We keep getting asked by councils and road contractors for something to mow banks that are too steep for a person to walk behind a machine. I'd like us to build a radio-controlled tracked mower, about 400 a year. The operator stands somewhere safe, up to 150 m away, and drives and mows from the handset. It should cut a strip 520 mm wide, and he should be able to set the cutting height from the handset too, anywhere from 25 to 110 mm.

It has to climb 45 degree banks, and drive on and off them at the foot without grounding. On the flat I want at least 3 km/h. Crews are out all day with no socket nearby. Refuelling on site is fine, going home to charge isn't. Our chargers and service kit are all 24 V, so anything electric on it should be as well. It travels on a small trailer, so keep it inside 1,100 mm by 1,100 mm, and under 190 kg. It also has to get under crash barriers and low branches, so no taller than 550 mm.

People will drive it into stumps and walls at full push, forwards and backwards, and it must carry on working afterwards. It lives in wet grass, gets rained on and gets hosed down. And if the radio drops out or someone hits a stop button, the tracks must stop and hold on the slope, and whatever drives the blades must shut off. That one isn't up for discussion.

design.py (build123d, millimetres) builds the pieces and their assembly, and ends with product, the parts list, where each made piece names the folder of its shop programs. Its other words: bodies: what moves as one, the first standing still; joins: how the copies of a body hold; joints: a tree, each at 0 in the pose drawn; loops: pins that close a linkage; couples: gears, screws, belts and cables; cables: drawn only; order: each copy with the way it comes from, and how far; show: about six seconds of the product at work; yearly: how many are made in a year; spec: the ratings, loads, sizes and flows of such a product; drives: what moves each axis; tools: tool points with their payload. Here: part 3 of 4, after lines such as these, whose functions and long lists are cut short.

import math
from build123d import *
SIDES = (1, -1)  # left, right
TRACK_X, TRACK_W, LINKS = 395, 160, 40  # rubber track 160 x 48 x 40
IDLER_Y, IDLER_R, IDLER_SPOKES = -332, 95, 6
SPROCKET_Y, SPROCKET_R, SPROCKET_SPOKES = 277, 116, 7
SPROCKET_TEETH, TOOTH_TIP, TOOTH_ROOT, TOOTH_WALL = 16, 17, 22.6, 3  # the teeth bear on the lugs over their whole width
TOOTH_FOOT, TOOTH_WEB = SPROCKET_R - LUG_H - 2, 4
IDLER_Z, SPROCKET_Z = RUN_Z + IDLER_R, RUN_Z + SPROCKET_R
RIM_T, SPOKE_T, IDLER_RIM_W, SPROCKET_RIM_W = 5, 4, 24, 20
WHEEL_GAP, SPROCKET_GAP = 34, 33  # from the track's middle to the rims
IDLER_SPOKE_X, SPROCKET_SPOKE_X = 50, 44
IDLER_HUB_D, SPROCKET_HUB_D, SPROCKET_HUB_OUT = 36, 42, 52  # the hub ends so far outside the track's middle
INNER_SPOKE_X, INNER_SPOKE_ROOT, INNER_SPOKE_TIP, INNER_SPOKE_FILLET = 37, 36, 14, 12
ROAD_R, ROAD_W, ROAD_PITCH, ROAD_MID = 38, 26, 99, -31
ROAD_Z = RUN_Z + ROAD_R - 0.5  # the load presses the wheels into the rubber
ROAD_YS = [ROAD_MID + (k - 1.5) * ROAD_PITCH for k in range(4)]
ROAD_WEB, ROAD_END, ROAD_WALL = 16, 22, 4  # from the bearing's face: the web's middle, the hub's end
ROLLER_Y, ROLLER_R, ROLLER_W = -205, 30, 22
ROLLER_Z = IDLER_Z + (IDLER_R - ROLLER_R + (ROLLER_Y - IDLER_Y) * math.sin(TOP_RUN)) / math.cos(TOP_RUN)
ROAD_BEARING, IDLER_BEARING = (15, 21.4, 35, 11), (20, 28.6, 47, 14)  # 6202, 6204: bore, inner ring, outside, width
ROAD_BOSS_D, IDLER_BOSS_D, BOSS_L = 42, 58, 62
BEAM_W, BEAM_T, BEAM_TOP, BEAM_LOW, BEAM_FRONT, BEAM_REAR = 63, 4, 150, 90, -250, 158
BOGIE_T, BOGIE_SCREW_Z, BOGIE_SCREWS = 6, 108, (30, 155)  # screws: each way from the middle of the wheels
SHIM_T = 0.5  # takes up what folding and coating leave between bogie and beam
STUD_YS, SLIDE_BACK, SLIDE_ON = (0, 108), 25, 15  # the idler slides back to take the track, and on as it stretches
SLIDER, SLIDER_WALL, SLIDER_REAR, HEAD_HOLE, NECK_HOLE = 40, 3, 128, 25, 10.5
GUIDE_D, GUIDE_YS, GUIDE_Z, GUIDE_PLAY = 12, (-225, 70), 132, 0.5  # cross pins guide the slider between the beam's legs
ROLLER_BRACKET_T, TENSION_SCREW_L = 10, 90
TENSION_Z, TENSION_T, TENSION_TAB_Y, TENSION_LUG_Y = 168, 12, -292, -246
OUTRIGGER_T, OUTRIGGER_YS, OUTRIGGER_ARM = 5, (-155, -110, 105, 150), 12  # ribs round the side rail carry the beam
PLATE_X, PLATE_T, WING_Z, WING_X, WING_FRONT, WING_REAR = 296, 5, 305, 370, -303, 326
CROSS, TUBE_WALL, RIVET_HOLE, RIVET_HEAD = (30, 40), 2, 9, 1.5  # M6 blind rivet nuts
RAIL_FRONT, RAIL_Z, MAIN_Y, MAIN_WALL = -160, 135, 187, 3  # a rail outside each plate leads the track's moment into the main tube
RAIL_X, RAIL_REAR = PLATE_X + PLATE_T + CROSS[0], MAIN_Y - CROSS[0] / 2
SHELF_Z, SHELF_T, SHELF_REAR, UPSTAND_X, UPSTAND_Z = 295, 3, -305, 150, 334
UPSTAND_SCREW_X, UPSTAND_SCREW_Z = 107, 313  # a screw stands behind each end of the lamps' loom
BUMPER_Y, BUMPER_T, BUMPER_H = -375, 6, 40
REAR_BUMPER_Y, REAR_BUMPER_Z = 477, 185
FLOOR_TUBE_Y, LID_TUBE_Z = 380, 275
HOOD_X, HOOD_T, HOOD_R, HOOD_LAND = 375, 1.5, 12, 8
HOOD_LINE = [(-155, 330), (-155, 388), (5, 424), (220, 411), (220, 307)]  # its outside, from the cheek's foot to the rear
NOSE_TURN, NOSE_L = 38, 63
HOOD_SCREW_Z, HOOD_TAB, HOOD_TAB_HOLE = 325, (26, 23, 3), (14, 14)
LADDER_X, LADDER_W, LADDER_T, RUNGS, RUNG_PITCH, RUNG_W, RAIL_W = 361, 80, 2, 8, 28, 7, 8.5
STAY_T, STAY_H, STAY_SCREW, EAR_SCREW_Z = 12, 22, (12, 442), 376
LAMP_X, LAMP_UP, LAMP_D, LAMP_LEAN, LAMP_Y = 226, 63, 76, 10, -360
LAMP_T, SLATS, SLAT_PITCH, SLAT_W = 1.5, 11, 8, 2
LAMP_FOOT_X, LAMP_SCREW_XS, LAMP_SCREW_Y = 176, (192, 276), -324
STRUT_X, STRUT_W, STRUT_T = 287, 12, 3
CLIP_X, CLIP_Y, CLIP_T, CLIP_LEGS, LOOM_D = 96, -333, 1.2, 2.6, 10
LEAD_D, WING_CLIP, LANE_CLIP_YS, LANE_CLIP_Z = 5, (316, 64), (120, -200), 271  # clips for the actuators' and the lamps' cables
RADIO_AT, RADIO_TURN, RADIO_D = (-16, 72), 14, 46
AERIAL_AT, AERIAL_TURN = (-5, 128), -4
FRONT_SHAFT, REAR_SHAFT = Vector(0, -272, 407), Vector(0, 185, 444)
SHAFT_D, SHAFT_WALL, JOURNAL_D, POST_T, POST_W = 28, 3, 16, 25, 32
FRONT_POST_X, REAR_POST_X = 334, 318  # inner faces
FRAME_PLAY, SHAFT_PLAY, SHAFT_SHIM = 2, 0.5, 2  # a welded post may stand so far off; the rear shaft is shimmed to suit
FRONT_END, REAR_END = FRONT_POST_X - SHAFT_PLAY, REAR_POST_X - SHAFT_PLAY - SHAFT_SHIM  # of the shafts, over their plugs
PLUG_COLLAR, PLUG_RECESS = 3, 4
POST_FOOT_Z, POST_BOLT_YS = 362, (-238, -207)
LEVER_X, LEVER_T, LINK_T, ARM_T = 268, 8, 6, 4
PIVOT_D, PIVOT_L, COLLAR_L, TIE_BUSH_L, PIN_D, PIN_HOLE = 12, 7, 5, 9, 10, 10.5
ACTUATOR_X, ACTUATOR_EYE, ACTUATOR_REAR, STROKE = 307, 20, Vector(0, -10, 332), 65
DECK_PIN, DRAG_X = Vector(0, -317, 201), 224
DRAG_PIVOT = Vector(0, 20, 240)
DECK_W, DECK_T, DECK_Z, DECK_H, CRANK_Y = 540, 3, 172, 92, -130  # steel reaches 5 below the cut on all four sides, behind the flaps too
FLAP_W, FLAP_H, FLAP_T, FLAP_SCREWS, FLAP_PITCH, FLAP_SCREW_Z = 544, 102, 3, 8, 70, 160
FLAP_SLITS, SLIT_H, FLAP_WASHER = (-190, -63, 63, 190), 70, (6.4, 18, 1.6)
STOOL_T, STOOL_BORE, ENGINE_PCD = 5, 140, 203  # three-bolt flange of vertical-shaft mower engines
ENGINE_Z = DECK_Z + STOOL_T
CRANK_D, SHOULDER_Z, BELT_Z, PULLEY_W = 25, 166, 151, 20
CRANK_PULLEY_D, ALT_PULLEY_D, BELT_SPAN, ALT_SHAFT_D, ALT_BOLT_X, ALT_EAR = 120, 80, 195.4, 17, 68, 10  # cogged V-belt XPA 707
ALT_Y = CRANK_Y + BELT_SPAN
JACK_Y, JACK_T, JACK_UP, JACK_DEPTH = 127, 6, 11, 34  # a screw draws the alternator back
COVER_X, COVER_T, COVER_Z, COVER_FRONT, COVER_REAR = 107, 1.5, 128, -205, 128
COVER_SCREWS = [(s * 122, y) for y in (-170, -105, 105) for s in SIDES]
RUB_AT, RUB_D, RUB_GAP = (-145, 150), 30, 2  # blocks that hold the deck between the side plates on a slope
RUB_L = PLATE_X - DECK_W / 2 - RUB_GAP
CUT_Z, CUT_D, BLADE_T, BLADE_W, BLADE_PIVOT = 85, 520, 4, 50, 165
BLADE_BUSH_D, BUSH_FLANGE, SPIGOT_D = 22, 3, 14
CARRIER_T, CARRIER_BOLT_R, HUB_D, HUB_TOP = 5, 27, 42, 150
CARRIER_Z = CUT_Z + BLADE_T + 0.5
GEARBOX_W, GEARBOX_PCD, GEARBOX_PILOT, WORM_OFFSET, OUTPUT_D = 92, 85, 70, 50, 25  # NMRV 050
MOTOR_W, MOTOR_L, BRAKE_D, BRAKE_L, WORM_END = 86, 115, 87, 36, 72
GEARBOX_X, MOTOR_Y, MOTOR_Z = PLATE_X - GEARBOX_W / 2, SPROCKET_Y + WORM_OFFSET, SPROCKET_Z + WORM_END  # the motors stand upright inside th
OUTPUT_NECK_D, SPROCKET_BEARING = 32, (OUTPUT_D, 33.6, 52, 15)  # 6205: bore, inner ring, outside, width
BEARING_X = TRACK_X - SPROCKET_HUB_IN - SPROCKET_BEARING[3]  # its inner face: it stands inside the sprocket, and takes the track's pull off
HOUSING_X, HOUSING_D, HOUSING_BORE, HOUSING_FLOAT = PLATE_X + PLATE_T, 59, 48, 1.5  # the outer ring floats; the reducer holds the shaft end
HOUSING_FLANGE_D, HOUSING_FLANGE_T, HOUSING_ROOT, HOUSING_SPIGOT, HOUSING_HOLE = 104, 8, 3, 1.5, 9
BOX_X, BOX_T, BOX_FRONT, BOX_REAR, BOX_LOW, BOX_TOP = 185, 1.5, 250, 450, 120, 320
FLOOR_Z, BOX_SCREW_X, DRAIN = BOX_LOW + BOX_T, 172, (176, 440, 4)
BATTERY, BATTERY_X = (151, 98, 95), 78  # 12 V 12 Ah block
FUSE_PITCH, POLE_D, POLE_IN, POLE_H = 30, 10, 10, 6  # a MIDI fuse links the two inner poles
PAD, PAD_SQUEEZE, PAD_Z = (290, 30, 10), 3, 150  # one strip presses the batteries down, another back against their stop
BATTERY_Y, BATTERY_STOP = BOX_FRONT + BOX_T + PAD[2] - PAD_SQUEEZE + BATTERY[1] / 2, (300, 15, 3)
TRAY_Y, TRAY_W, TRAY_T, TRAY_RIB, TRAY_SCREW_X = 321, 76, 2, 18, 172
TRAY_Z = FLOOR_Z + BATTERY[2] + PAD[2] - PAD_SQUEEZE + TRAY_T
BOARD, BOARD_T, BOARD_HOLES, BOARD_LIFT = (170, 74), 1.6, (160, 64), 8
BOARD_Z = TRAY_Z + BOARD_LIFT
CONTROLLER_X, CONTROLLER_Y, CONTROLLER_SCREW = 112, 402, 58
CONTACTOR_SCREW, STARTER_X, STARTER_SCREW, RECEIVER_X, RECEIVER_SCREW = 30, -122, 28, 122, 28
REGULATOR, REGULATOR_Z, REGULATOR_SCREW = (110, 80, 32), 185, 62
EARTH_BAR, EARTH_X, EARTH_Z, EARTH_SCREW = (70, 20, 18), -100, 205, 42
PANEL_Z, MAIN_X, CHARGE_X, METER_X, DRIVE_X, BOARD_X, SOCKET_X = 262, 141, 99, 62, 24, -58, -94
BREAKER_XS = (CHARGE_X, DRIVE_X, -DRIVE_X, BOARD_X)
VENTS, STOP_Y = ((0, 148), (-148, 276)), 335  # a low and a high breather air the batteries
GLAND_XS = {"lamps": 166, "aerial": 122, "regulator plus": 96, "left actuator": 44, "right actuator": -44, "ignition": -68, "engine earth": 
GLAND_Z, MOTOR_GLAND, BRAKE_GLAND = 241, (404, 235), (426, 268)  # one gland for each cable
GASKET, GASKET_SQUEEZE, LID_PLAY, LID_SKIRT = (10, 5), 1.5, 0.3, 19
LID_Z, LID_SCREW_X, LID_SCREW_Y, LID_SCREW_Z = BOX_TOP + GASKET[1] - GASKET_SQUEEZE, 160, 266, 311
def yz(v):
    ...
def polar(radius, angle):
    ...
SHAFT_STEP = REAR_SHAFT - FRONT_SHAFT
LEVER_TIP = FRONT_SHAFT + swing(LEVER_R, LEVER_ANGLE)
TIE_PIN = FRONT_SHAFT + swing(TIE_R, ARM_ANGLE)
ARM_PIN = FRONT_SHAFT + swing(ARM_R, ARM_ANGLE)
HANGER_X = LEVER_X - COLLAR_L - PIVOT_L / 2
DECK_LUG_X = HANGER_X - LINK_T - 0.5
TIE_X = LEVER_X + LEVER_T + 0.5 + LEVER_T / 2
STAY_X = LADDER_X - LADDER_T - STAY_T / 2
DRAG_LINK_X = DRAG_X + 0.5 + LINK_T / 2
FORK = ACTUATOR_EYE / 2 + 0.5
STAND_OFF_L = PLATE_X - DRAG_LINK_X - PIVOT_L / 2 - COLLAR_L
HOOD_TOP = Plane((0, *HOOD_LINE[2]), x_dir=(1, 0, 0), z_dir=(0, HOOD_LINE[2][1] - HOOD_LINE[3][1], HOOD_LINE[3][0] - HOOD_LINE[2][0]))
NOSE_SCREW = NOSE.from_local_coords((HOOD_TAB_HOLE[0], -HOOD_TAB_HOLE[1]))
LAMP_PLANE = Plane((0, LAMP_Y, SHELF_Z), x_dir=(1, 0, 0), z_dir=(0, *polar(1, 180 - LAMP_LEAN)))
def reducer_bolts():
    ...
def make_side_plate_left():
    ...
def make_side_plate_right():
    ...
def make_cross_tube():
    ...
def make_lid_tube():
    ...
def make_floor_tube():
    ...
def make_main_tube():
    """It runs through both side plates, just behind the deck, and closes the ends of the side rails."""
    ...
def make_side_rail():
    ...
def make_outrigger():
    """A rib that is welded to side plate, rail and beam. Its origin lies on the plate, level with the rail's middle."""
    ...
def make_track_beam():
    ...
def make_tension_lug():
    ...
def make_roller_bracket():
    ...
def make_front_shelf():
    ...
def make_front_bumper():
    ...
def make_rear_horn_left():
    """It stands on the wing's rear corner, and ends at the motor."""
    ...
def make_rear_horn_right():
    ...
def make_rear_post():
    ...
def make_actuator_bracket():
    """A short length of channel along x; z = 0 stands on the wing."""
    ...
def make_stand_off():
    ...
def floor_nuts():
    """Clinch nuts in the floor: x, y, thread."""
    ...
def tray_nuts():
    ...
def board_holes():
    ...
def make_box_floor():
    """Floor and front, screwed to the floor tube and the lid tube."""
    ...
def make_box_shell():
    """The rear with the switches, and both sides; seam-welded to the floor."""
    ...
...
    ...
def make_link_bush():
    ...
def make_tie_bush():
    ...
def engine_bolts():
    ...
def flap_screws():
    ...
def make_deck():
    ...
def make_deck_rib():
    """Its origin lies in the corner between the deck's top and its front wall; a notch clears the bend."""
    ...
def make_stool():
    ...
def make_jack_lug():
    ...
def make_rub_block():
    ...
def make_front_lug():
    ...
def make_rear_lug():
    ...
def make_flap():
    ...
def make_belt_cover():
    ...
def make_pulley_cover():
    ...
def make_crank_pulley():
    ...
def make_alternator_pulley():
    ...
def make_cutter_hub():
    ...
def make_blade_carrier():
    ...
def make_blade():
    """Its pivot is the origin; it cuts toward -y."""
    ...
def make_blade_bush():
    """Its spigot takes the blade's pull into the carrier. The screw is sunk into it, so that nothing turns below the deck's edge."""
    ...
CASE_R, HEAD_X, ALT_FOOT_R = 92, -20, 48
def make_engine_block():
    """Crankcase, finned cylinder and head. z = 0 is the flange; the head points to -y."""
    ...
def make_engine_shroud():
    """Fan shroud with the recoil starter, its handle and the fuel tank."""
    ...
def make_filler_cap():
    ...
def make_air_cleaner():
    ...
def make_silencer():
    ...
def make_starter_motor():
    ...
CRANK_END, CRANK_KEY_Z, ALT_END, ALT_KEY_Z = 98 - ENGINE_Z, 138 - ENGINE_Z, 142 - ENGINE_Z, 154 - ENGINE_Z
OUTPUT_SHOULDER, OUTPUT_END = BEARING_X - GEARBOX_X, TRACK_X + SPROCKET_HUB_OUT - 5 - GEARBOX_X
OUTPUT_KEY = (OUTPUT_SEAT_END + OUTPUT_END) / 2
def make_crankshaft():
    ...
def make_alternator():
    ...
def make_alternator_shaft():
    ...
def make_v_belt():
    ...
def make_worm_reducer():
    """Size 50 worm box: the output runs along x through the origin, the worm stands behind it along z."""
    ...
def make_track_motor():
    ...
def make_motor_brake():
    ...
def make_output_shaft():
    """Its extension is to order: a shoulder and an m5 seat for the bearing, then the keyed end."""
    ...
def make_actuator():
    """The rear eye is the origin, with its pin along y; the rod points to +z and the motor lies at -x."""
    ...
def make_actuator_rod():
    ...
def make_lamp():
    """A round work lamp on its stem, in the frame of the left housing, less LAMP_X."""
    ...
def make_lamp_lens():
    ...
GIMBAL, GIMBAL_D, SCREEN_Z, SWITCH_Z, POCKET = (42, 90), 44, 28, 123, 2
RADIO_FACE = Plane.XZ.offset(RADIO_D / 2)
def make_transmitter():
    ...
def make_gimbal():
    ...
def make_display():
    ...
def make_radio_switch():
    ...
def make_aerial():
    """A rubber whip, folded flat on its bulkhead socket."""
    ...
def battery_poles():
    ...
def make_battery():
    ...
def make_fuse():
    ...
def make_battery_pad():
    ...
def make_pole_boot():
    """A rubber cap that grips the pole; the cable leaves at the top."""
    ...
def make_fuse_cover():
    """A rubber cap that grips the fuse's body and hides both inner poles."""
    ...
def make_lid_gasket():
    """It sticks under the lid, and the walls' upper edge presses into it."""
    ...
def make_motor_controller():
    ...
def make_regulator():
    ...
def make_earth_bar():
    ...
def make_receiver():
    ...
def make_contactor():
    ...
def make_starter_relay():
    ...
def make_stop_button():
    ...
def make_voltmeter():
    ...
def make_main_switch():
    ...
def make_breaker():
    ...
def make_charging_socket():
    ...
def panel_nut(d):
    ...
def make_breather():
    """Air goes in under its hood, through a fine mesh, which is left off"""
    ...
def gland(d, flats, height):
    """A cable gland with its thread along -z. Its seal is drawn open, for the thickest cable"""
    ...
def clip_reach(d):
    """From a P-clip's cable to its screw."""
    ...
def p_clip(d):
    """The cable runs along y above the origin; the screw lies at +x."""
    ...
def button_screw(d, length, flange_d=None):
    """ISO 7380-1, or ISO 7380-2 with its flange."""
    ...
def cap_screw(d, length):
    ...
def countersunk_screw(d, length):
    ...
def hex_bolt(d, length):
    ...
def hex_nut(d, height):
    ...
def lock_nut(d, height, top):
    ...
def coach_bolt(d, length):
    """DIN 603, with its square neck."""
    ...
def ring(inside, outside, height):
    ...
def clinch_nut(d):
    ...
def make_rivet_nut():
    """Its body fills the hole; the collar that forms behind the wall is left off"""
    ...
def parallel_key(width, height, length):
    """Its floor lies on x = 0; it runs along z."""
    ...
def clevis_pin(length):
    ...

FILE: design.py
def make_r_clip():
    """Fitted on a pin along z; its straight leg lies on the x axis."""
    d = 2
    grip, loop, bend, y = (PIN_D + d) / 2 + 0.05, 2.8 * d, 2 * d, 3.4 * d
    x = math.sqrt((grip + bend) ** 2 - y ** 2)
    back = -x - math.sqrt((bend + loop) ** 2 - (y - loop) ** 2)
    f, g = loop / (loop + bend), grip / (grip + bend)
    with BuildPart() as clip:
        with BuildLine() as wire:
            Line((14, 0), (back, 0))
            a = TangentArc((back, 0), (back + f * (-x - back), loop + f * (y - loop)), tangent=(-1, 0))
            b = TangentArc(a @ 1, (-g * x, g * y), tangent=a % 1)
            c = TangentArc(b @ 1, (g * x, g * y), tangent=b % 1)
            TangentArc(c @ 1, (x + 0.77 * bend, y - 0.64 * bend), tangent=c % 1)
        with BuildSketch(Plane((14, 0, 0), z_dir=(-1, 0, 0))):
            Circle(d / 2)
        sweep(path=wire.line)
    return clip.part


# Places. Where a piece comes in pairs, the left copies come first.

def at(x, y, z, way=(0, 0, 1), x_dir=None):
    """A place whose z points this way."""
    return Plane((x, y, z), z_dir=way, x_dir=x_dir or ((0, 1, 0) if way[0] else (1, 0, 0))).location


def out(s, x, point):
    """On side s, x from the middle, facing outward (inward if x is negative)."""
    return at(s * x, *point, (s, 0, 0))


def inward(s, x, point):
    return at(s * x, *point, (-s, 0, 0))


def flat(x, point):
    """An upright plate whose sketch is drawn in y and z."""
    return at(x, *point, (1, 0, 0))


def aim(x, a, b):
    return at(x, *yz(a), (1, 0, 0), b - a)


def twin(s, k, x, point):
    """x from the middle of track s, on its outer (k = 1) or inner side, facing away from the middle."""
    return at(s * (TRACK_X + k * x), *point, (s * k, 0, 0))


def bogie_sides(depth):
    """Both sides of every bogie, so far in from the beam's legs."""
    return [at(s * (TRACK_X + k * (BEAM_W / 2 - BEAM_T - depth)), ROAD_MID + e * ROAD_PITCH, ROAD_Z, (e, 0, 0), (0, e, 0)) for s in SIDES for e in (-1, 1) for k in SIDES]


def actuator_place(s):
    way = (ARM_PIN - ACTUATOR_REAR).normalized()
    return Plane(ACTUATOR_REAR + Vector(s * ACTUATOR_X, 0, 0), z_dir=way, x_dir=(0, -way.Z, way.Y)).location


def panel(x):
    return at(x, BOX_REAR, PANEL_Z, REAR)


FRONT, REAR, DOWNWARD = (0, -1, 0), (0, 1, 0), (0, 0, -1)
TWINS = [(s, k) for s in SIDES for k in SIDES]
IDLER, SPROCKET, ROLLER = (IDLER_Y, IDLER_Z), (SPROCKET_Y, SPROCKET_Z), (ROLLER_Y, ROLLER_Z)
ROADS = [(s, (y, ROAD_Z)) for s in SIDES for y in ROAD_YS]
STEPS = (Vector(), SHAFT_STEP)  # the front and the rear half of the lift
LIFT = [(s, step) for step in STEPS for s in SIDES]
DECK_LUG_PLACES = [(s * x, yz(p)) for x, p in ((DECK_LUG_X, DECK_PIN), (DRAG_X - LINK_T / 2, DECK_PIN), (DECK_LUG_X, DECK_PIN + SHAFT_STEP)) for s in SIDES]
PIN_HEADS = ((HANGER_X + LINK_T / 2, DECK_PIN, 1), (DRAG_X - LINK_T, DECK_PIN, -1), (HANGER_X + LINK_T / 2, DECK_PIN + SHAFT_STEP, 1))  # x, pin, outside or inside
DECK_PINS = [at(s * x, *yz(p), (s * k, 0, 0), DOWNWARD) for x, p, k in PIN_HEADS for s in SIDES]
ENGINE, ALTERNATOR = Pos(0, CRANK_Y, ENGINE_Z), Pos(0, ALT_Y, ENGINE_Z)
BLADES = [Pos(0, CRANK_Y, CUT_Z) * Rot(0, 0, a) * Pos(BLADE_PIVOT, 0, 0) for a in (0, 180)]
RADIO = HOOD_TOP.location * Pos(*RADIO_AT) * Rot(0, 0, RADIO_TURN)
RADIO_FRONT = RADIO * RADIO_FACE.location
CLIPS = [*[Pos(s * x, y, z) for x, y, z in ((CLIP_X, CLIP_Y, SHELF_Z), (*WING_CLIP, WING_Z)) for s in SIDES], *[at(PLATE_X, y, LANE_CLIP_Z, (-1, 0, 0), FRONT) for y in LANE_CLIP_YS]]
HOOD_SCREW_X = REAR_POST_X + POST_T / 2
POLE_X, POLE_Y, POLE_Z = Vector(BATTERY_X, BATTERY_Y, FLOOR_Z) + Vector(battery_poles()[0])
ROLLER_X = WHEEL_GAP + TRACK_X + 2
BOX_MOUNTS = [*[Pos(s * BOX_SCREW_X, FLOOR_TUBE_Y, BOX_LOW) for s in SIDES], *[at(s * BOX_SCREW_X, BOX_FRONT, LID_TUBE_Z, REAR) for s in SIDES]]  # on the box's outside, facing in
LID_MOUNTS = [*[at(s * LID_SCREW_X, BOX_REAR, LID_SCREW_Z, REAR) for s in SIDES], *[out(s, BOX_X, (LID_SCREW_Y, LID_SCREW_Z)) for s in SIDES]]
GLANDS = [*[at(x, BOX_FRONT, GLAND_Z, FRONT) for x in GLAND_XS.values()], *[out(s, BOX_X, BRAKE_GLAND) for s in SIDES]]
MOTOR_GLANDS, BREATHERS = [out(s, BOX_X, MOTOR_GLAND) for s in SIDES], [at(x, BOX_REAR, z, REAR) for x, z in VENTS]
STOP = Pos(0, STOP_Y, LID_Z + BOX_T)
BEHIND = at(0, 0, -BOX_T, DOWNWARD)  # from a place on the box to its nut on the inside
FLAP_SCREW_PLACES = [at(x, CRANK_Y + e * (DECK_W / 2 + FLAP_T), FLAP_SCREW_Z, (0, e, 0)) for e in (-1, 1) for x in flap_screws()]

if __name__ == "__main__":
    outrigger, beam, bogie_plate, road_boss = make_outrigger(), make_track_beam(), make_bogie_plate(), make_road_boss()

    track, road_axle, road_wheel, slider, idler_boss, idler_axle = make_track(), make_road_axle(), make_road_wheel(), make_slider(), make_idler_boss(), make_idler_axle()
    road_inner, road_outer = ring(*ROAD_BEARING[:2], ROAD_BEARING[3]), ring(ROAD_BEARING[1] + 0.1, *ROAD_BEARING[2:])
    idler_inner, idler_outer = ring(*IDLER_BEARING[:2], IDLER_BEARING[3]), ring(IDLER_BEARING[1] + 0.1, *IDLER_BEARING[2:])
    lever, drive_arm, tube_plug, link_bush, hanger = make_lever(), make_drive_arm(), make_tube_plug(), make_link_bush(), make_hanger()
    wheel_screw, m6_flanged = button_screw(8, 12, 17.8), button_screw(6, 10, 13.6)
    link_screw, tie_screw, m6_screw, m4_screw = button_screw(8, 20, 17.8), button_screw(8, 18, 17.8), button_screw(6, 10), button_screw(4, 6)
    hub_screw, m8_bolt, m8_nut, m10_washer = countersunk_screw(8, 25), hex_bolt(8, 20), lock_nut(8, 6.8, 9.5), ring(10.5, 20, 2)
    m4_clinch, m6_clinch, r_clip, fork_pin = clinch_nut(4), clinch_nut(6), make_r_clip(), clevis_pin(35)
    idler_rim, idler_spokes, idler_hub, sprocket_rim, sprocket_spokes = make_idler_rim(), make_idler_spokes(), make_idler_hub(), make_sprocket_rim(), make_sprocket_spokes()
    radio_switch, key_8, breaker, cross_tube, battery_pad = make_radio_switch(), parallel_key(8, 7, 50), make_breaker(), make_cross_tube(), make_battery_pad()

    def pair(piece, *places):
        return [place * piece for place in places]

    assembly = Compound(children=[
        Location() * make_side_plate_left(),  # Side plate left-1
        Location() * make_side_plate_right(),  # Side plate right-1
        Pos(0, BUMPER_Y + BUMPER_T + CROSS[0] / 2, SHELF_Z - SHELF_T - CROSS[1] / 2) * cross_tube,  # Cross tube-1
        Pos(0, FLOOR_TUBE_Y, BOX_LOW - RIVET_HEAD - CROSS[1] / 2) * make_floor_tube(),  # Floor tube-1
        Pos(0, BOX_FRONT - RIVET_HEAD - CROSS[0] / 2, LID_TUBE_Z) * make_lid_tube(),  # Lid tube-1
        Pos(0, MAIN_Y, RAIL_Z) * make_main_tube(),  # Main tube-1
        *pair(make_side_rail(), *[Pos(s * (RAIL_X - CROSS[0] / 2), (RAIL_FRONT + RAIL_REAR) / 2, RAIL_Z) * Rot(0, 0, 90) for s in SIDES]),  # Side rail
        *pair(make_rivet_nut(), *[place * Pos(0, 0, -RIVET_HEAD) for place in BOX_MOUNTS]),  # Rivet nut
        *[at(s * (PLATE_X + PLATE_T), y, RAIL_Z, (0, -s, 0), (s, 0, 0)) * outrigger for s in SIDES for y in OUTRIGGER_YS],  # Outrigger
        *[Pos(s * TRACK_X, 0, 0) * beam for s in SIDES],  # Track beam
        *pair(make_tension_lug(), *[at(s * TRACK_X, TENSION_LUG_Y + TENSION_T, TENSION_Z, FRONT) for s in SIDES]),  # Tension lug
        *pair(make_roller_bracket(), *[flat(s * (ROLLER_X - 13 - ROLLER_BRACKET_T / 2), ROLLER) for s in SIDES]),  # Roller bracket
        Location() * make_front_shelf(),  # Front shelf-1
        Location() * make_front_bumper(),  # Front bumper-1
        *pair(make_rear_post(), *[flat(s * HOOD_SCREW_X, yz(REAR_SHAFT)) for s in SIDES]),  # Rear post
        *pair(make_actuator_bracket(), *[Pos(s * ACTUATOR_X, ACTUATOR_REAR.Y, WING_Z) * Rot(0, 0, 90) for s in SIDES]),  # Actuator bracket
        *pair(make_stand_off(), *[inward(s, PLATE_X, yz(DRAG_PIVOT)) for s in SIDES]),  # Stand off
        Pos(0, REAR_BUMPER_Y, REAR_BUMPER_Z) * cross_tube,  # Rear bumper-1
        Location() * make_rear_horn_left(),  # Rear horn left-1
        Location() * make_rear_horn_right(),  # Rear horn right-1

        *[Pos(s * TRACK_X, 0, 0) * track for s in SIDES],  # Track
        *pair(bogie_plate, *bogie_sides(SHIM_T + BOGIE_T / 2)),  # Bogie plate
        *pair(make_bogie_shim(), *bogie_sides(SHIM_T / 2)),  # Bogie shim
        *[twin(s, k, BEAM_W / 2, (ROAD_MID + e * y, BOGIE_SCREW_Z)) * m6_flanged for s, k in TWINS for e in (-1, 1) for y in BOGIE_SCREWS],  # Bogie screw
        *[out(s, TRACK_X, p) * road_boss for s, p in ROADS],  # Road boss
        *[out(s, TRACK_X, p) * road_axle for s, p in ROADS],  # Road axle
        *[twin(s, k, BOSS_L / 2 - ROAD_BEARING[3], p) * road_inner for s, p in ROADS for k in SIDES],  # Road bearing inner
        *[twin(s, k, BOSS_L / 2 - ROAD_BEARING[3], p) * road_outer for s, p in ROADS for k in SIDES],  # Road bearing outer
        *[twin(s, k, BOSS_L / 2, p) * road_wheel for s, p in ROADS for k in SIDES],  # Road wheel
        *[twin(s, k, BOSS_L / 2 + ROAD_END, p) * wheel_screw for s, p in ROADS for k in SIDES],  # Wheel screw
        *pair(make_carrier_roller(), *[out(s, ROLLER_X + 0.25, ROLLER) for s in SIDES]),  # Carrier roller
        *pair(make_roller_spindle(), *[out(s, ROLLER_X, ROLLER) for s in SIDES]),  # Roller spindle
        *pair(button_screw(8, 40, 17.8), *[out(s, ROLLER_X + ROLLER_W - 4.5, ROLLER) for s in SIDES]),  # Roller screw
        *[Pos(s * TRACK_X, *IDLER) * Rot(0, 0, 90) * slider for s in SIDES],  # Slider
        *pair(make_guide_pin(), *[out(s, TRACK_X, (y, GUIDE_Z)) for s in SIDES for y in GUIDE_YS]),  # Guide pin
        *pair(make_tension_tab(), *[at(s * TRACK_X, TENSION_TAB_Y + TENSION_T, TENSION_Z, FRONT) for s in SIDES]),  # Tension tab
        *pair(hex_bolt(12, TENSION_SCREW_L), *[at(s * TRACK_X, TENSION_TAB_Y + TENSION_T + TENSION_SCREW_L, TENSION_Z, REAR) for s in SIDES]),  # Tension screw
        *pair(hex_nut(12, 10.8), *[at(s * TRACK_X, TENSION_LUG_Y + TENSION_T, TENSION_Z, REAR) for s in SIDES]),  # Tension nut
        *pair(coach_bolt(10, 30), *[at(s * TRACK_X, y, BEAM_TOP - BEAM_T - SLIDER_WALL, DOWNWARD) for s in SIDES for y in STUD_YS]),  # Slider bolt
        *[Pos(s * TRACK_X, y, BEAM_TOP) * m10_washer for s in SIDES for y in STUD_YS],  # Slider washer
        *pair(lock_nut(10, 8.4, 11.4), *[Pos(s * TRACK_X, y, BEAM_TOP + 2) for s in SIDES for y in STUD_YS]),  # Slider nut
        *[out(s, TRACK_X, IDLER) * idler_boss for s in SIDES],  # Idler boss
        *[out(s, TRACK_X, IDLER) * idler_axle for s in SIDES],  # Idler axle
        *[twin(s, k, BOSS_L / 2 - IDLER_BEARING[3], IDLER) * idler_inner for s, k in TWINS],  # Idler bearing inner
        *[twin(s, k, BOSS_L / 2 - IDLER_BEARING[3], IDLER) * idler_outer for s, k in TWINS],  # Idler bearing outer
        *[twin(s, k, BOSS_L / 2, IDLER) * idler_hub for s, k in TWINS],  # Idler hub
        *[twin(s, k, IDLER_SPOKE_X, IDLER) * idler_spokes for s, k in TWINS],  # Idler spokes
        *[twin(s, k, WHEEL_GAP, IDLER) * idler_rim for s, k in TWINS],  # Idler rim
        *[twin(s, k, IDLER_SPOKE_X + SPOKE_T + 6, IDLER) * hub_screw for s, k in TWINS],  # Idler screw
        *pair(make_sprocket_hub(), *[out(s, TRACK_X, SPROCKET) for s in SIDES]),  # Sprocket hub
        *pair(make_tooth_wheel(), *[out(s, TRACK_X, SPROCKET) * Rot(0, 0, -180 / SPROCKET_TEETH) for s in SIDES]),  # Tooth wheel
        *[twin(s, 1, SPROCKET_SPOKE_X, SPROCKET) * Rot(0, 0, 180 / SPROCKET_SPOKES) * sprocket_spokes for s in SIDES],  # Sprocket spokes
        *pair(make_sprocket_drum(), *[twin(s, -1, TOOTH_WEB / 2, SPROCKET) for s in SIDES]),  # Sprocket drum
        *pair(make_inner_spokes(), *[twin(s, -1, INNER_SPOKE_X, SPROCKET) * Rot(0, 0, 180 / SPROCKET_SPOKES) for s in SIDES]),  # Inner spokes
        *[twin(s, k, SPROCKET_GAP, SPROCKET) * sprocket_rim for s, k in TWINS],  # Sprocket rim
        *pair(make_sprocket_cap(), *[twin(s, 1, SPROCKET_HUB_OUT, SPROCKET) for s in SIDES]),  # Sprocket cap
        *[twin(s, 1, SPROCKET_HUB_OUT + 6, SPROCKET) * hub_screw for s in SIDES],  # Sprocket screw
        *[out(s, GEARBOX_X, SPROCKET) * Pos(OUTPUT_D / 2 - 4.01, 0, OUTPUT_KEY) * key_8 for s in SIDES],  # Sprocket key
        *pair(make_worm_reducer(), *[Pos(s * GEARBOX_X, *SPROCKET) for s in SIDES]),  # Worm reducer
        *pair(make_output_shaft(), *[out(s, GEARBOX_X, SPROCKET) for s in SIDES]),  # Output shaft
        *pair(make_track_motor(), *[Pos(s * GEARBOX_X, MOTOR_Y, MOTOR_Z) for s in SIDES]),  # Track motor
        *pair(make_motor_brake(), *[Pos(s * GEARBOX_X, MOTOR_Y, MOTOR_Z + MOTOR_L) for s in SIDES]),  # Motor brake
        *pair(make_bearing_housing(), *[out(s, HOUSING_X, SPROCKET) for s in SIDES]),  # Bearing housing
        *pair(ring(*SPROCKET_BEARING[:2], SPROCKET_BEARING[3]), *[out(s, BEARING_X, SPROCKET) for s in SIDES]),  # Sprocket bearing inner
        *pair(ring(SPROCKET_BEARING[1] + 0.1, *SPROCKET_BEARING[2:]), *[out(s, BEARING_X, SPROCKET) for s in SIDES]),  # Sprocket bearing outer
        *pair(cap_screw(8, 25), *[out(s, HOUSING_X + HOUSING_FLANGE_T, p) for s in SIDES for p in reducer_bolts()]),  # Reducer bolt

        flat(0, yz(FRONT_SHAFT)) * make_front_tube(),  # Front tube-1
        flat(0, yz(REAR_SHAFT)) * make_rear_tube(),  # Rear tube-1
        *[flat(s * (LEVER_X + LEVER_T / 2), yz(FRONT_SHAFT)) * lever for s in SIDES],  # Front lever
        *[flat(s * (LEVER_X + LEVER_T / 2), yz(REAR_SHAFT)) * lever for s in SIDES],  # Rear lever
        *[flat(s * (ACTUATOR_X + k * (FORK + ARM_T / 2)), yz(FRONT_SHAFT)) * drive_arm for s, k in TWINS],  # Drive arm
        *[out(s, FRONT_END - PLUG_COLLAR, yz(FRONT_SHAFT)) * tube_plug for s in SIDES],  # Front plug
        *[out(s, REAR_END - PLUG_COLLAR, yz(REAR_SHAFT)) * tube_plug for s in SIDES],  # Rear plug
        *pair(ring(JOURNAL_D, 22, SHAFT_SHIM), *[out(s, REAR_END, yz(REAR_SHAFT)) for s in SIDES]),  # Shaft shim
        *pair(make_front_cap(), *[out(s, FRONT_END - PLUG_RECESS, yz(FRONT_SHAFT)) for s in SIDES]),  # Front cap
        *pair(make_rear_cap(), *[out(s, REAR_END - PLUG_RECESS, yz(REAR_SHAFT)) for s in SIDES]),  # Rear cap
        *pair(cap_screw(8, 50), *[out(s, FRONT_END - PLUG_RECESS + sum(FRONT_CAP) - 8, yz(FRONT_SHAFT)) for s in SIDES]),  # Front cap screw
        *pair(cap_screw(8, 70), *[out(s, REAR_END - PLUG_RECESS + sum(REAR_CAP) - 8, yz(REAR_SHAFT)) for s in SIDES]),  # Rear cap screw
        *pair(ring(JOURNAL_D, JOURNAL_D + 2, 20), *[out(s, x + 2.5, yz(p)) for x, p in ((FRONT_POST_X, FRONT_SHAFT), (REAR_POST_X, REAR_SHAFT)) for s in SIDES]),  # Post bush
        *pair(make_front_post(), *[flat(s * (FRONT_POST_X + POST_T / 2), yz(FRONT_SHAFT)) for s in SIDES]),  # Front post
        *pair(hex_bolt(8, 75), *[Pos(s * (FRONT_POST_X + POST_T / 2), y, POST_FOOT_Z) for s in SIDES for y in POST_BOLT_YS]),  # Post bolt
        *[at(s * (FRONT_POST_X + POST_T / 2), y, WING_Z - PLATE_T, DOWNWARD) * m8_nut for s in SIDES for y in POST_BOLT_YS],  # Post nut
        *pair(make_tie_rod(), *[aim(s * TIE_X, TIE_PIN, TIE_PIN + SHAFT_STEP) for s in SIDES]),  # Tie rod
        *pair(make_tie_bush(), *[inward(s, TIE_X - LEVER_T / 2, yz(TIE_PIN + step)) for s, step in LIFT]),  # Tie bush
        *[inward(s, TIE_X - LEVER_T / 2 - TIE_BUSH_L, yz(TIE_PIN + step)) * tie_screw for s, step in LIFT],  # Tie screw
        *[aim(s * HANGER_X, LEVER_TIP + step, DECK_PIN + step) * hanger for s, step in LIFT],  # Hanger
        *[inward(s, LEVER_X, yz(LEVER_TIP + step)) * link_bush for s, step in LIFT],  # Lever bush
        *[inward(s, HANGER_X - PIVOT_L / 2, yz(LEVER_TIP + step)) * link_screw for s, step in LIFT],  # Lever screw
        *pair(make_drag_link(), *[aim(s * DRAG_LINK_X, DRAG_PIVOT, DECK_PIN) for s in SIDES]),  # Drag link
        *[inward(s, PLATE_X - STAND_OFF_L, yz(DRAG_PIVOT)) * link_bush for s in SIDES],  # Drag bush
        *[inward(s, DRAG_LINK_X - PIVOT_L / 2, yz(DRAG_PIVOT)) * link_screw for s in SIDES],  # Drag screw
        *pair(clevis_pin(20), *DECK_PINS),  # Deck pin
        *[p * Pos(0, 0, -15.5) * r_clip for p in DECK_PINS],  # Deck clip
        *pair(make_actuator(), *[actuator_place(s) for s in SIDES]),  # Actuator
        *pair(make_actuator_rod(), *[actuator_place(s) for s in SIDES]),  # Actuator rod
        *[at(s * (ACTUATOR_X + FORK + ARM_T), *yz(p), (s, 0, 0), REAR) * fork_pin for p in (ARM_PIN, ACTUATOR_REAR) for s in SIDES],  # Actuator pin
        *[at(s * (ACTUATOR_X + FORK + ARM_T - 30.5), *yz(p), (1, 0, 0), way) * r_clip for p, way in ((ARM_PIN, REAR), (ACTUATOR_REAR, FRONT)) for s in SIDES],  # Actuator clip

        Location() * make_deck(),  # Deck-1
        flat(0, (CRANK_Y - DECK_W / 2 + DECK_T, DECK_Z - DECK_T)) * make_deck_rib(),  # Deck rib-1
        Pos(0, 0, DECK_Z) * make_stool(),  # Stool-1
        at(0, JACK_Y + JACK_T, ENGINE_Z + JACK_UP, FRONT) * make_jack_lug(),  # Jack lug-1
        *pair(make_front_lug(), *[flat(*p) for p in DECK_LUG_PLACES[:4]]),  # Front lug
        *pair(make_rear_lug(), *[flat(*p) for p in DECK_LUG_PLACES[4:]]),  # Rear lug
        *pair(make_flap(), *[at(0, CRANK_Y + e * DECK_W / 2, FLAP_SCREW_Z, (0, e, 0), (-e, 0, 0)) for e in (-1, 1)]),  # Flap
        *pair(ring(*FLAP_WASHER), *FLAP_SCREW_PLACES),  # Flap washer
        *pair(button_screw(6, 12), *[place * Pos(0, 0, FLAP_WASHER[2]) for place in FLAP_SCREW_PLACES]),  # Flap screw
        *[at(x, CRANK_Y + e * (DECK_W / 2 - DECK_T), FLAP_SCREW_Z, (0, -e, 0)) * m6_clinch for e in (-1, 1) for x in flap_screws()],  # Flap nut
        *pair(make_rub_block(), *[out(s, DECK_W / 2, RUB_AT) for s in SIDES]),  # Rub block
        *pair(cap_screw(8, 30), *[out(s, DECK_W / 2 + RUB_L - 10, RUB_AT) for s in SIDES]),  # Block screw
        *[inward(s, DECK_W / 2 - DECK_T, RUB_AT) * m8_nut for s in SIDES],  # Block nut
        Location() * make_belt_cover(),  # Belt cover-1
        Location() * make_pulley_cover(),  # Pulley cover-1
        *pair(button_screw(5, 10), *[at(x, y, DECK_Z - DECK_T - COVER_T, DOWNWARD) for x, y in COVER_SCREWS]),  # Cover screw
        ENGINE * make_engine_block(),  # Engine block-1
        ENGINE * make_engine_shroud(),  # Engine shroud-1
        ENGINE * Pos(112, 60, 210) * make_filler_cap(),  # Filler cap-1
        ENGINE * make_air_cleaner(),  # Air cleaner-1
        ENGINE * make_silencer(),  # Silencer-1
        ENGINE * Pos(-112, 72, 113) * make_starter_motor(),  # Starter motor-1
        ENGINE * make_crankshaft(),  # Crankshaft-1
        *[at(x, y, DECK_Z - DECK_T, DOWNWARD) * m8_bolt for x, y in engine_bolts()],  # Engine bolt
        ENGINE * Pos(CRANK_D / 2 - 4.01, 0, CRANK_KEY_Z) * key_8,  # Crank key-1
        Pos(0, CRANK_Y, BELT_Z) * make_crank_pulley(),  # Crank pulley-1
        Pos(0, CRANK_Y, CARRIER_Z + CARRIER_T) * make_cutter_hub(),  # Cutter hub-1
        Pos(0, CRANK_Y, CARRIER_Z) * make_blade_carrier(),  # Blade carrier-1
        at(0, CRANK_Y, CARRIER_Z, DOWNWARD) * m10_washer,  # Cutter washer-1
        at(0, CRANK_Y, CARRIER_Z - 2, DOWNWARD) * hex_bolt(9.525, 38),  # Cutter bolt-1
        *pair(hex_bolt(8, 16), *[at(0, CRANK_Y + s * CARRIER_BOLT_R, CARRIER_Z, DOWNWARD) for s in SIDES]),  # Carrier bolt
        *pair(make_blade(), *BLADES),  # Blade
        *pair(make_blade_bush(), *BLADES),  # Blade bush
        *pair(countersunk_screw(10, 30), *[p * at(0, 0, -BUSH_FLANGE, DOWNWARD) for p in BLADES]),  # Blade bolt
        *[p * Pos(0, 0, CARRIER_Z + CARRIER_T - CUT_Z) * m10_washer for p in BLADES],  # Blade washer
        *pair(lock_nut(10, 8.9, 11.9), *[p * Pos(0, 0, CARRIER_Z + CARRIER_T + 2 - CUT_Z) for p in BLADES]),  # Blade nut
        ALTERNATOR * make_alternator(),  # Alternator-1
        ALTERNATOR * make_alternator_shaft(),  # Alternator shaft-1
        *pair(ring(8.4, 16, 1.6), *[Pos(s * ALT_BOLT_X, ALT_Y, ENGINE_Z + ALT_EAR) for s in SIDES]),  # Alternator washer
        *pair(coach_bolt(8, 30), *[at(s * ALT_BOLT_X, ALT_Y, DECK_Z - DECK_T, DOWNWARD) for s in SIDES]),  # Alternator bolt
        *[Pos(s * ALT_BOLT_X, ALT_Y, ENGINE_Z + ALT_EAR + 1.6) * m8_nut for s in SIDES],  # Alternator nut
        at(0, JACK_Y + JACK_T, ENGINE_Z + JACK_UP, REAR) * hex_bolt(8, 40),  # Jack screw-1
        ALTERNATOR * Pos(ALT_SHAFT_D / 2 - 3.01, 0, ALT_KEY_Z) * parallel_key(5, 5, 20),  # Alternator key-1
        Pos(0, ALT_Y, BELT_Z) * make_alternator_pulley(),  # Alternator pulley-1
        at(0, ALT_Y, BELT_Z - PULLEY_W / 2, DOWNWARD) * ring(6.4, 24, 2),  # Pulley washer-1
        at(0, ALT_Y, BELT_Z - PULLEY_W / 2 - 2, DOWNWARD) * hex_bolt(6, 16),  # Pulley bolt-1
        Pos(0, CRANK_Y, BELT_Z) * make_v_belt(),  # V belt-1

        Location() * make_hood_top(),  # Hood top-1
        Location() * make_hood_side_left(),  # Hood side left-1
        Location() * make_hood_side_right(),  # Hood side right-1
        Location() * make_well_wall(),  # Well wall-1
        *pair(make_guard_stay(), *[flat(s * STAY_X, yz(REAR_SHAFT)) for s in SIDES]),  # Guard stay
        *[at(s * HOOD_SCREW_X, HOOD_LINE[-1][0], HOOD_SCREW_Z, REAR) * m6_screw for s in SIDES],  # Hood screw
        *[Pos(s * NOSE_SCREW.X, NOSE_SCREW.Y, SHELF_Z + HOOD_TAB[2]) * m6_screw for s in SIDES],  # Hood screw
        *pair(make_hood_tab(), *[Pos(s * NOSE_SCREW.X, NOSE_SCREW.Y, SHELF_Z) * Rot(0, 0, -s * (90 + NOSE_TURN)) for s in SIDES]),  # Hood tab
        Location() * make_ladder_left(),  # Ladder left-1
        Location() * make_ladder_right(),  # Ladder right-1
        *pair(make_guard_bracket(), *[Pos(s * (LADDER_X - LADDER_W / 2), 0, 0) for s in SIDES]),  # Guard bracket
        *pair(button_screw(6, 12), *[out(s, LADDER_X, p) for s in SIDES for p in (STAY_SCREW, (FRONT_SHAFT.Y + 12, EAR_SCREW_Z))]),  # Guard screw
        Location() * make_lamp_housing_left(),  # Lamp housing left-1
        Location() * make_lamp_housing_right(),  # Lamp housing right-1
        *pair(make_lamp(), *[Pos(s * LAMP_X, 0, 0) for s in SIDES]),  # Lamp
        *pair(make_lamp_lens(), *[LAMP_PLANE.location * Pos(s * LAMP_X, LAMP_UP, -LAMP_T - 0.5) for s in SIDES]),  # Lamp lens
        *pair(button_screw(8, 16), *[at(s * LAMP_X, LAMP_SCREW_Y, SHELF_Z - SHELF_T, DOWNWARD) for s in SIDES]),  # Lamp screw
        *pair(make_lamp_strut(), *[flat(s * STRUT_X, (0, 0)) for s in SIDES]),  # Lamp strut
        *[at(s * x, LAMP_SCREW_Y, SHELF_Z - SHELF_T, DOWNWARD) * m6_screw for s in SIDES for x in LAMP_SCREW_XS],  # Housing screw
        *[Pos(s * x, LAMP_SCREW_Y, SHELF_Z + LAMP_T) * m6_clinch for s in SIDES for x in LAMP_SCREW_XS],  # Housing nut
        *[at(s * NOSE_SCREW.X, NOSE_SCREW.Y, SHELF_Z - SHELF_T, DOWNWARD) * m6_clinch for s in SIDES],  # Hood nut
        *[at(s * CLIP_X, CLIP_Y, SHELF_Z - SHELF_T, DOWNWARD) * m4_clinch for s in SIDES],  # Clip nut
        *[at(s * UPSTAND_SCREW_X, SHELF_REAR, UPSTAND_SCREW_Z, REAR) * m6_clinch for s in SIDES],  # Upstand nut
        *pair(button_screw(6, 10, 13.6), *[at(s * UPSTAND_SCREW_X, SHELF_REAR - SHELF_T, UPSTAND_SCREW_Z, FRONT) for s in SIDES]),  # Upstand screw
        *pair(p_clip(LOOM_D), *[place * Pos(0, clip_reach(LOOM_D)) * Rot(0, 0, -90) for place in CLIPS[:2]]),  # Cable clip
        *pair(p_clip(LEAD_D), *[place * Pos(0, clip_reach(LEAD_D)) * Rot(0, 0, -90) for place in CLIPS[2:]]),  # Lead clip
        *pair(button_screw(4, 8), *[place * Pos(0, 0, CLIP_LEGS) for place in CLIPS]),  # Clip screw
        HOOD_TOP.location * Pos(*AERIAL_AT) * Rot(0, 0, AERIAL_TURN) * make_aerial(),  # Aerial-1
        HOOD_TOP.location * Pos(*AERIAL_AT, -HOOD_T - 4) * panel_nut(6.35),  # Aerial nut-1
        RADIO * make_transmitter(),  # Transmitter-1
        *pair(make_gimbal(), *[RADIO_FRONT * Pos(s * GIMBAL[0], GIMBAL[1], -POCKET) for s in SIDES]),  # Gimbal
        RADIO_FRONT * Pos(0, SCREEN_Z, -POCKET) * make_display(),  # Display-1
        *[RADIO_FRONT * Pos(s * x, SWITCH_Z, z) * radio_switch for s in SIDES for x, z in ((8, 0), (42, -POCKET))],  # Radio switch
        *[RADIO * Pos(s * 42, 6, 137) * Rot(0, s * 12, 0) * radio_switch for s in SIDES],  # Radio switch

        Location() * make_box_floor(),  # Box floor-1
        Location() * make_box_shell(),  # Box shell-1
        at(0, BATTERY_Y + BATTERY[1] / 2, FLOOR_Z, FRONT) * make_battery_stop(),  # Battery stop-1

        *pair(make_battery(), *[Pos(s * BATTERY_X, BATTERY_Y, FLOOR_Z) for s in SIDES]),  # Battery
        Pos(0, POLE_Y, POLE_Z) * make_fuse(),  # Fuse-1
        *pair(button_screw(5, 8), *[Pos(s * x, POLE_Y, z) for x, z in ((FUSE_PITCH / 2, POLE_Z + 1), (POLE_X, POLE_Z)) for s in SIDES]),  # Terminal screw
        *pair(make_pole_boot(), *[Pos(s * POLE_X, POLE_Y, POLE_Z) for s in SIDES]),  # Pole boot
        Pos(0, POLE_Y, POLE_Z) * make_fuse_cover(),  # Fuse cover-1
        at(EARTH_X, BOX_REAR - BOX_T, EARTH_Z, FRONT) * make_earth_bar(),  # Earth bar-1
        *[at(EARTH_X + s * EARTH_SCREW, BOX_REAR - BOX_T - 2, EARTH_Z, FRONT) * m4_screw for s in SIDES],  # Earth screw
        *[at(EARTH_X + s * EARTH_SCREW, BOX_REAR, EARTH_Z, REAR) * m4_clinch for s in SIDES],  # Earth nut
        Location() * make_battery_tray(),  # Battery tray-1
        *[Pos(s * TRAY_SCREW_X, TRAY_Y, FLOOR_Z + TRAY_T) * m6_screw for s in SIDES],  # Tray screw
        *pair(button_screw(6, 20, 13.6), *[place * Pos(0, 0, BOX_T) for place in BOX_MOUNTS]),  # Box screw
        *[at(x, y, BOX_LOW, DOWNWARD) * m6_clinch for x, y, d in floor_nuts() if d == 6],  # Tray nut
        *[at(x, y, BOX_LOW, DOWNWARD) * m4_clinch for x, y, d in floor_nuts() if d == 4],  # Floor nut
        *[Pos(x, y, FLOOR_Z + 2) * m4_screw for x, y, d in floor_nuts() if d == 4],  # Floor screw
        *pair(make_motor_controller(), *[Pos(s * CONTROLLER_X, CONTROLLER_Y, FLOOR_Z) for s in SIDES]),  # Motor controller
        Pos(0, CONTROLLER_Y, FLOOR_Z) * make_contactor(),  # Contactor-1
        Pos(STARTER_X, TRAY_Y, TRAY_Z) * Rot(0, 0, 90) * make_starter_relay(),  # Starter relay-1
        Pos(RECEIVER_X, TRAY_Y, TRAY_Z) * Rot(0, 0, 90) * make_receiver(),  # Receiver-1
        *[Pos(x, y, TRAY_Z + 2) * m4_screw for x, y in tray_nuts()],  # Unit screw
        *[at(x, y, TRAY_Z - TRAY_T, DOWNWARD) * m4_clinch for x, y in tray_nuts()],  # Unit nut
        Pos(0, TRAY_Y, TRAY_Z - TRAY_T) * battery_pad,  # Battery pad-1
        at(0, BOX_FRONT + BOX_T, PAD_Z, FRONT) * battery_pad,  # Battery pad-2
        *pair(ring(3, 4.2, BOARD_LIFT + TRAY_T), *[Pos(x, TRAY_Y + y, TRAY_Z - TRAY_T) for x, y in board_holes()]),  # Board standoff
        Pos(0, TRAY_Y, BOARD_Z) * make_control_board(),  # Control board-1
        *pair(button_screw(3, 6), *[Pos(x, TRAY_Y + y, BOARD_Z + BOARD_T) for x, y in board_holes()]),  # Board screw
        at(0, BOX_FRONT, REGULATOR_Z, FRONT) * make_regulator(),  # Regulator-1
        *[at(s * REGULATOR_SCREW, BOX_FRONT + BOX_T, REGULATOR_Z, REAR) * m4_clinch for s in SIDES],  # Regulator nut
        *[at(s * REGULATOR_SCREW, BOX_FRONT - 2, REGULATOR_Z, FRONT) * m4_screw for s in SIDES],  # Regulator screw
        STOP * make_stop_button(),  # Stop button-1
        panel(MAIN_X) * make_main_switch(),  # Main switch-1
        panel(METER_X) * make_voltmeter(),  # Voltmeter-1
        panel(SOCKET_X) * make_charging_socket(),  # Charging socket-1
        panel(CHARGE_X) * breaker,  # Charge breaker-1
        *[panel(s * DRIVE_X) * breaker for s in SIDES],  # Drive breaker
        panel(BOARD_X) * breaker,  # Board breaker-1
        *pair(panel_nut(22), STOP * BEHIND, panel(MAIN_X) * BEHIND),  # Switch nut
        panel(METER_X) * BEHIND * panel_nut(28),  # Meter nut-1
        panel(SOCKET_X) * BEHIND * panel_nut(16),  # Socket nut-1
        *pair(panel_nut(12), *[panel(x) * BEHIND for x in BREAKER_XS]),  # Breaker nut
        *pair(make_breather(), *BREATHERS),  # Breather
        *pair(panel_nut(25), *[place * BEHIND for place in BREATHERS]),  # Breather nut
        *pair(gland(12, 15, 22), *GLANDS),  # Gland
        *pair(panel_nut(12), *[place * BEHIND for place in GLANDS]),  # Gland nut
        *pair(gland(16, 19, 25), *MOTOR_GLANDS),  # Motor gland
        *pair(panel_nut(16), *[place * BEHIND for place in MOTOR_GLANDS]),  # Motor gland nut
        Location() * make_box_lid(),  # Box lid-1
        Pos(0, (BOX_FRONT + BOX_REAR) / 2, LID_Z) * make_lid_gasket(),  # Lid gasket-1
        *[place * BEHIND * m6_clinch for place in LID_MOUNTS],  # Lid nut
        *[place * Pos(0, 0, BOX_T + play) * m6_screw for place, play in zip(LID_MOUNTS, (0, 0, LID_PLAY, LID_PLAY))],  # Lid screw
    ])


# The product

TURQUOISE, BLACK, ZINC = "#62c9e0 paint", "#1d1d1f paint", "zinc steel"
S235, DC01, BRONZE = "mild steel S235", "steel DC01", "phosphor bronze"
ENGINE_NAME = "petrol engine 224 cc, 4.5 kW at 3200 rpm, vertical shaft 25 mm, recoil and 24 V electric start"
ALTERNATOR_NAME = "permanent-magnet alternator 28 V 1500 W, vertical shaft 17 mm"
GEARMOTOR_NAME = "worm gear motor, size 50 reducer 40:1, brushless 24 V 800 W 3000 rpm with Hall sensors and 4 N m spring brake"
ACTUATOR_NAME = "electric linear actuator 24 V, 1500 N, 6 mm/s, stroke 65, 10 mm eyes"  # stroke and length to order, so that its end switches end the deck's travel
LAMP_NAME, RADIO_NAME = "round LED work lamp 24 V 9 W, 76 mm, on an M8 stem", "2.4 GHz 8-channel radio transmitter with its cells"
STOP_NAME, MAIN_NAME = "emergency stop button 22 mm, 40 mm head, twist release, 1 NO + 1 NC, IP65", "battery main switch 24 V 200 A, 22 mm, sealed"
METER_NAME, BREAKER_NAME, AERIAL_NAME = "sealed panel voltmeter 24 V, 29 mm", "thermal circuit breaker 24 V {} A, 12 mm neck, with boot", "2.4 GHz folding whip aerial with bulkhead socket"


def made(material, finish, *names, folder=None, **more):
    return {name: {"folder": folder or name.lower().replace(" ", "_"), "material": material, "finish": finish, **more} for name in names}


def stock(size, *names, finish=ZINC):
    return {name: {"bought": size, "finish": finish} for name in names}


def unit(name, material, finish, grams, *threads, **more):
    return {"bought": name, "material": material, "finish": finish, "grams": grams, **({"threads": list(threads)} if threads else {}), **more}


def thread(male, d, pitch, start, end):
    return {"male": male, "d": d, "pitch": pitch, "from": list(start), "to": list(end)}


def flanged(d, length, grams, *names, finish=ZINC):
    pitch = {6: 1, 8: 1.25}[d]
    name = f"flanged button head screw M{d} x {length}, ISO 7380-2, class 10.9, with thread-locking patch"
    return {use: unit(name, "steel", finish, grams, thread(True, d, pitch, (0, 0, 0), (0, 0, -length))) for use in names}


def panel_pair(name, d, pitch, finish, grams):
    return unit(name, "PA6", finish, grams, thread(True, d, pitch, (0, 0, -0.5), (0, 0, -13))), unit(name, "PA6", "black plastic", 4, thread(False, d, pitch, (0, 0, 0), (0, 0, 4)))


def wall_pair(name, d, grams):
    """What goes through the box's wall on a short fine thread, and its nut."""
    return (unit(name, "PA6", "black plastic", grams, thread(True, d, 1.5, (0, 0, 0), (0, 0, -8))),
            unit(f"lock nut M{d} x 1.5", "PA6", "black plastic", 2, thread(False, d, 1.5, (0, 0, 0), (0, 0, 4))))


def c(name, *numbers):
    """The names of copies; of the first, if no number is given."""
    return [f"{name}-{n}" for n in numbers or (1,)]


def upto(name, count):
    return c(name, *range(1, count + 1))


def one(name, n=1):
    return f"{name}-{n}"


PIECES = {
    **made("structural steel S355MC", TURQUOISE, "Side plate left", "Side plate right"),
    **made(S235, TURQUOISE, "Cross tube", "Floor tube", "Lid tube", "Main tube", "Side rail", "Outrigger", "Track beam", "Roller bracket", "Front shelf",
           "Rear horn left", "Rear horn right", "Rear post", "Actuator bracket", "Stand off", "Rear tube", "Guard stay", "Hood tab", "Lamp strut", "Rear cap", "Battery stop"),
    **made(S235, TURQUOISE, "Rear bumper", folder="cross_tube"),
    **made(S235, TURQUOISE, "Tension lug", threads=[thread(False, 12, 1.75, (0, 0, 0), (0, 0, TENSION_T))]),
    **made(DC01, TURQUOISE, "Box floor", "Box shell", "Box lid", "Hood top", "Hood side left", "Hood side right", "Well wall", "Lamp housing left", "Lamp housing right"),
    **made(S235, BLACK, "Bogie plate", "Road boss", "Slider", "Tension tab", "Idler boss", "Idler hub", "Idler spokes", "Idler rim", "Sprocket hub", "Sprocket spokes", "Sprocket rim",
           "Sprocket cap", "Front tube", "Drive arm", "Front cap", "Front post", "Tie rod", "Hanger", "Drag link", "Deck", "Deck rib", "Stool", "Front lug", "Rear lug", "Ladder left",
           "Ladder right", "Guard bracket", "Guide pin", "Jack lug", "Sprocket drum", "Inner spokes"),
    **made("aluminium 6061-T6", BLACK, "Bearing housing"),
    **made("structural steel S355", TURQUOISE, "Front bumper"), **made("structural steel S355", ZINC, "Blade carrier"), **made("cast steel", BLACK, "Tooth wheel"),
    **made(DC01, BLACK, "Belt cover", "Pulley cover", "Battery tray"), **made("stainless steel 304", "stainless steel", "Bogie shim"),
    **made(S235, BLACK, "Front lever", folder="lever"), **made(S235, TURQUOISE, "Rear lever", folder="lever"),
    **made(S235, BLACK, "Front plug", folder="tube_plug"), **made(S235, TURQUOISE, "Rear plug", folder="tube_plug"),
    **made("steel C45", ZINC, "Road axle", "Idler axle", "Roller spindle", "Crank pulley", "Alternator pulley", "Cutter hub", "Blade bush"),
    **made(BRONZE, "bronze", "Lever bush", "Drag bush", folder="link_bush"), **made(BRONZE, "bronze", "Tie bush"),
    **made("PA6-GF30", "black plastic", "Road wheel"), **made("acetal (POM)", "black plastic", "Carrier roller", "Rub block"),
    **made("alloy steel 42CrMo4", "blackened steel", "Blade"),
    **made("rubber EPDM", "black rubber", "Flap"), **made("FR4", "green", "Control board"),
    "Track": unit("rubber track 160 x 48 x 40, steel cord, central drive lugs", "rubber", "black rubber", 7800, flexible=True),
    "V belt": unit("cogged narrow V-belt XPA 707, 12.7 x 10", "rubber", "black rubber", 78, flexible=True),
    "Engine block": unit(ENGINE_NAME, "aluminium", "#6f7072 paint", 8200, *[thread(False, 8, 1.25, (*polar(ENGINE_PCD / 2, a), 0), (*polar(ENGINE_PCD / 2, a), 18)) for a in (30, 150, 270)]),
    "Engine shroud": unit(ENGINE_NAME, "PP", "#2a2a2c plastic", 2600), "Filler cap": unit(ENGINE_NAME, "PA6", "black plastic", 50),
    "Air cleaner": unit(ENGINE_NAME, "PP", "black plastic", 550), "Silencer": unit(ENGINE_NAME, "steel", "blackened steel", 700),
    "Starter motor": unit(ENGINE_NAME, "steel", "blackened steel", 900),
    "Crankshaft": unit(ENGINE_NAME, "steel", "steel", 780, thread(False, 9.525, 1.058, (0, 0, CRANK_END), (0, 0, CRANK_END + 36))),
    "Alternator": unit(ALTERNATOR_NAME, "aluminium", "aluminium", 2700, thread(False, 8, 1.25, (0, ALT_FOOT_R, JACK_UP), (0, ALT_FOOT_R - JACK_DEPTH, JACK_UP))),
    "Alternator shaft": unit(ALTERNATOR_NAME, "steel", "steel", 280, thread(False, 6, 1, (0, 0, ALT_END), (0, 0, ALT_END + 18))),
    "Worm reducer": unit(GEARMOTOR_NAME, "aluminium", "#2a2a2c paint", 3000, *[thread(False, 8, 1.25, (s * GEARBOX_W / 2, *polar(GEARBOX_PCD / 2, a)), (s * (GEARBOX_W / 2 - 16), *polar(GEARBOX_PCD / 2, a)))
                                                                                 for s in SIDES for a in (45, 135, 225, 315)]),
    "Track motor": unit(GEARMOTOR_NAME, "aluminium", "black paint", 3000), "Motor brake": unit(GEARMOTOR_NAME, "steel", "black paint", 850),
    "Output shaft": unit(GEARMOTOR_NAME, "steel", "steel", 1300, thread(False, 8, 1.25, (0, 0, OUTPUT_END), (0, 0, OUTPUT_END - 22))),
    "Actuator": unit(ACTUATOR_NAME, "aluminium and zinc", "black paint", 760), "Actuator rod": unit(ACTUATOR_NAME, "stainless steel", "chrome", 280),
    "Lamp": unit(LAMP_NAME, "aluminium", "black paint", 190, thread(False, 8, 1.25, (0, LAMP_SCREW_Y, SHELF_Z + LAMP_T), (0, LAMP_SCREW_Y, SHELF_Z + LAMP_T + 16))),
    "Lamp lens": unit(LAMP_NAME, "PC", "#f2f2ee plastic", 20),
    "Transmitter": unit(RADIO_NAME, "ABS", "white plastic", 430), "Gimbal": unit(RADIO_NAME, "ABS", "black plastic", 25),
    "Display": unit(RADIO_NAME, "glass", "#70746f plastic", 10), "Radio switch": unit(RADIO_NAME, "steel", "dark grey plastic", 3),
    "Aerial": unit(AERIAL_NAME, "TPE", "black plastic", 14, thread(True, 6.35, 0.706, (0, 0, -0.5), (0, 0, -10))),
    "Aerial nut": unit(AERIAL_NAME, "brass", "brass", 2, thread(False, 6.35, 0.706, (0, 0, 0), (0, 0, 4))),
    "Battery": unit("sealed lead-acid battery 12 V 12 Ah, 151 x 98 x 95, M5 terminals on top", "ABS", "dark grey plastic", 3700, *[thread(False, 5, 0.8, p, (*p[:2], p[2] - 10)) for p in battery_poles()]),
    "Fuse": unit("MIDI bolt-down fuse 32 V 175 A", "copper", "tin-plated steel", 5), "Earth bar": unit("insulated 4-stud busbar 250 A", "PA6", "black plastic", 70),
    "Battery pad": unit("self-adhesive EPDM foam strip 30 x 10, 290 long", "foam", "black rubber", 13),
    "Lid gasket": unit("self-adhesive closed-cell EPDM foam strip 10 x 5, laid as a frame", "foam", "black rubber", 8),
    "Pole boot": unit("insulating boot for a 10 mm battery pole", "rubber", "black rubber", 3), "Fuse cover": unit("insulating cover for a MIDI fuse", "rubber", "black rubber", 6),
    "Motor controller": unit("brushless motor controller 24 V, 45 A, 80 A peak, with Hall inputs and brake output", "aluminium", "aluminium", 380),
    "Contactor": unit("main contactor 24 V coil, 200 A", "steel", ZINC, 280), "Starter relay": unit("starter solenoid relay 24 V coil, 100 A", "steel", "brass", 220),
    "Receiver": unit("2.4 GHz 8-channel receiver 5 V with fail-safe", "ABS", "black plastic", 15),
    "Regulator": unit("three-phase rectifier regulator 27.6 V 55 A, potted", "aluminium", "aluminium", 520),
    "Stop button": panel_pair(STOP_NAME, 22, 1.5, "red plastic", 56)[0], "Main switch": panel_pair(MAIN_NAME, 22, 1.5, "red plastic", 140)[0],
    "Switch nut": panel_pair("panel nut M22 x 1.5", 22, 1.5, "black plastic", 4)[1],
    "Voltmeter": panel_pair(METER_NAME, 28, 1.5, "black plastic", 25)[0], "Meter nut": panel_pair("panel nut M28 x 1.5", 28, 1.5, "black plastic", 4)[1],
    **{f"{use} breaker": panel_pair(BREAKER_NAME.format(amperes), 12, 1, "black plastic", 35)[0] for use, amperes in (("Charge", 70), ("Drive", 60), ("Board", 15))},
    "Breaker nut": panel_pair("panel nut M12 x 1", 12, 1, "black plastic", 4)[1],
    "Charging socket": panel_pair("2-pole charging socket GX16, 7 A, with cap", 16, 1, "black plastic", 12)[0], "Socket nut": panel_pair("panel nut M16 x 1", 16, 1, "black plastic", 4)[1],
    **dict(zip(("Gland", "Gland nut"), wall_pair("cable gland M12 x 1.5, IP68, 3 to 7 mm", 12, 4))),
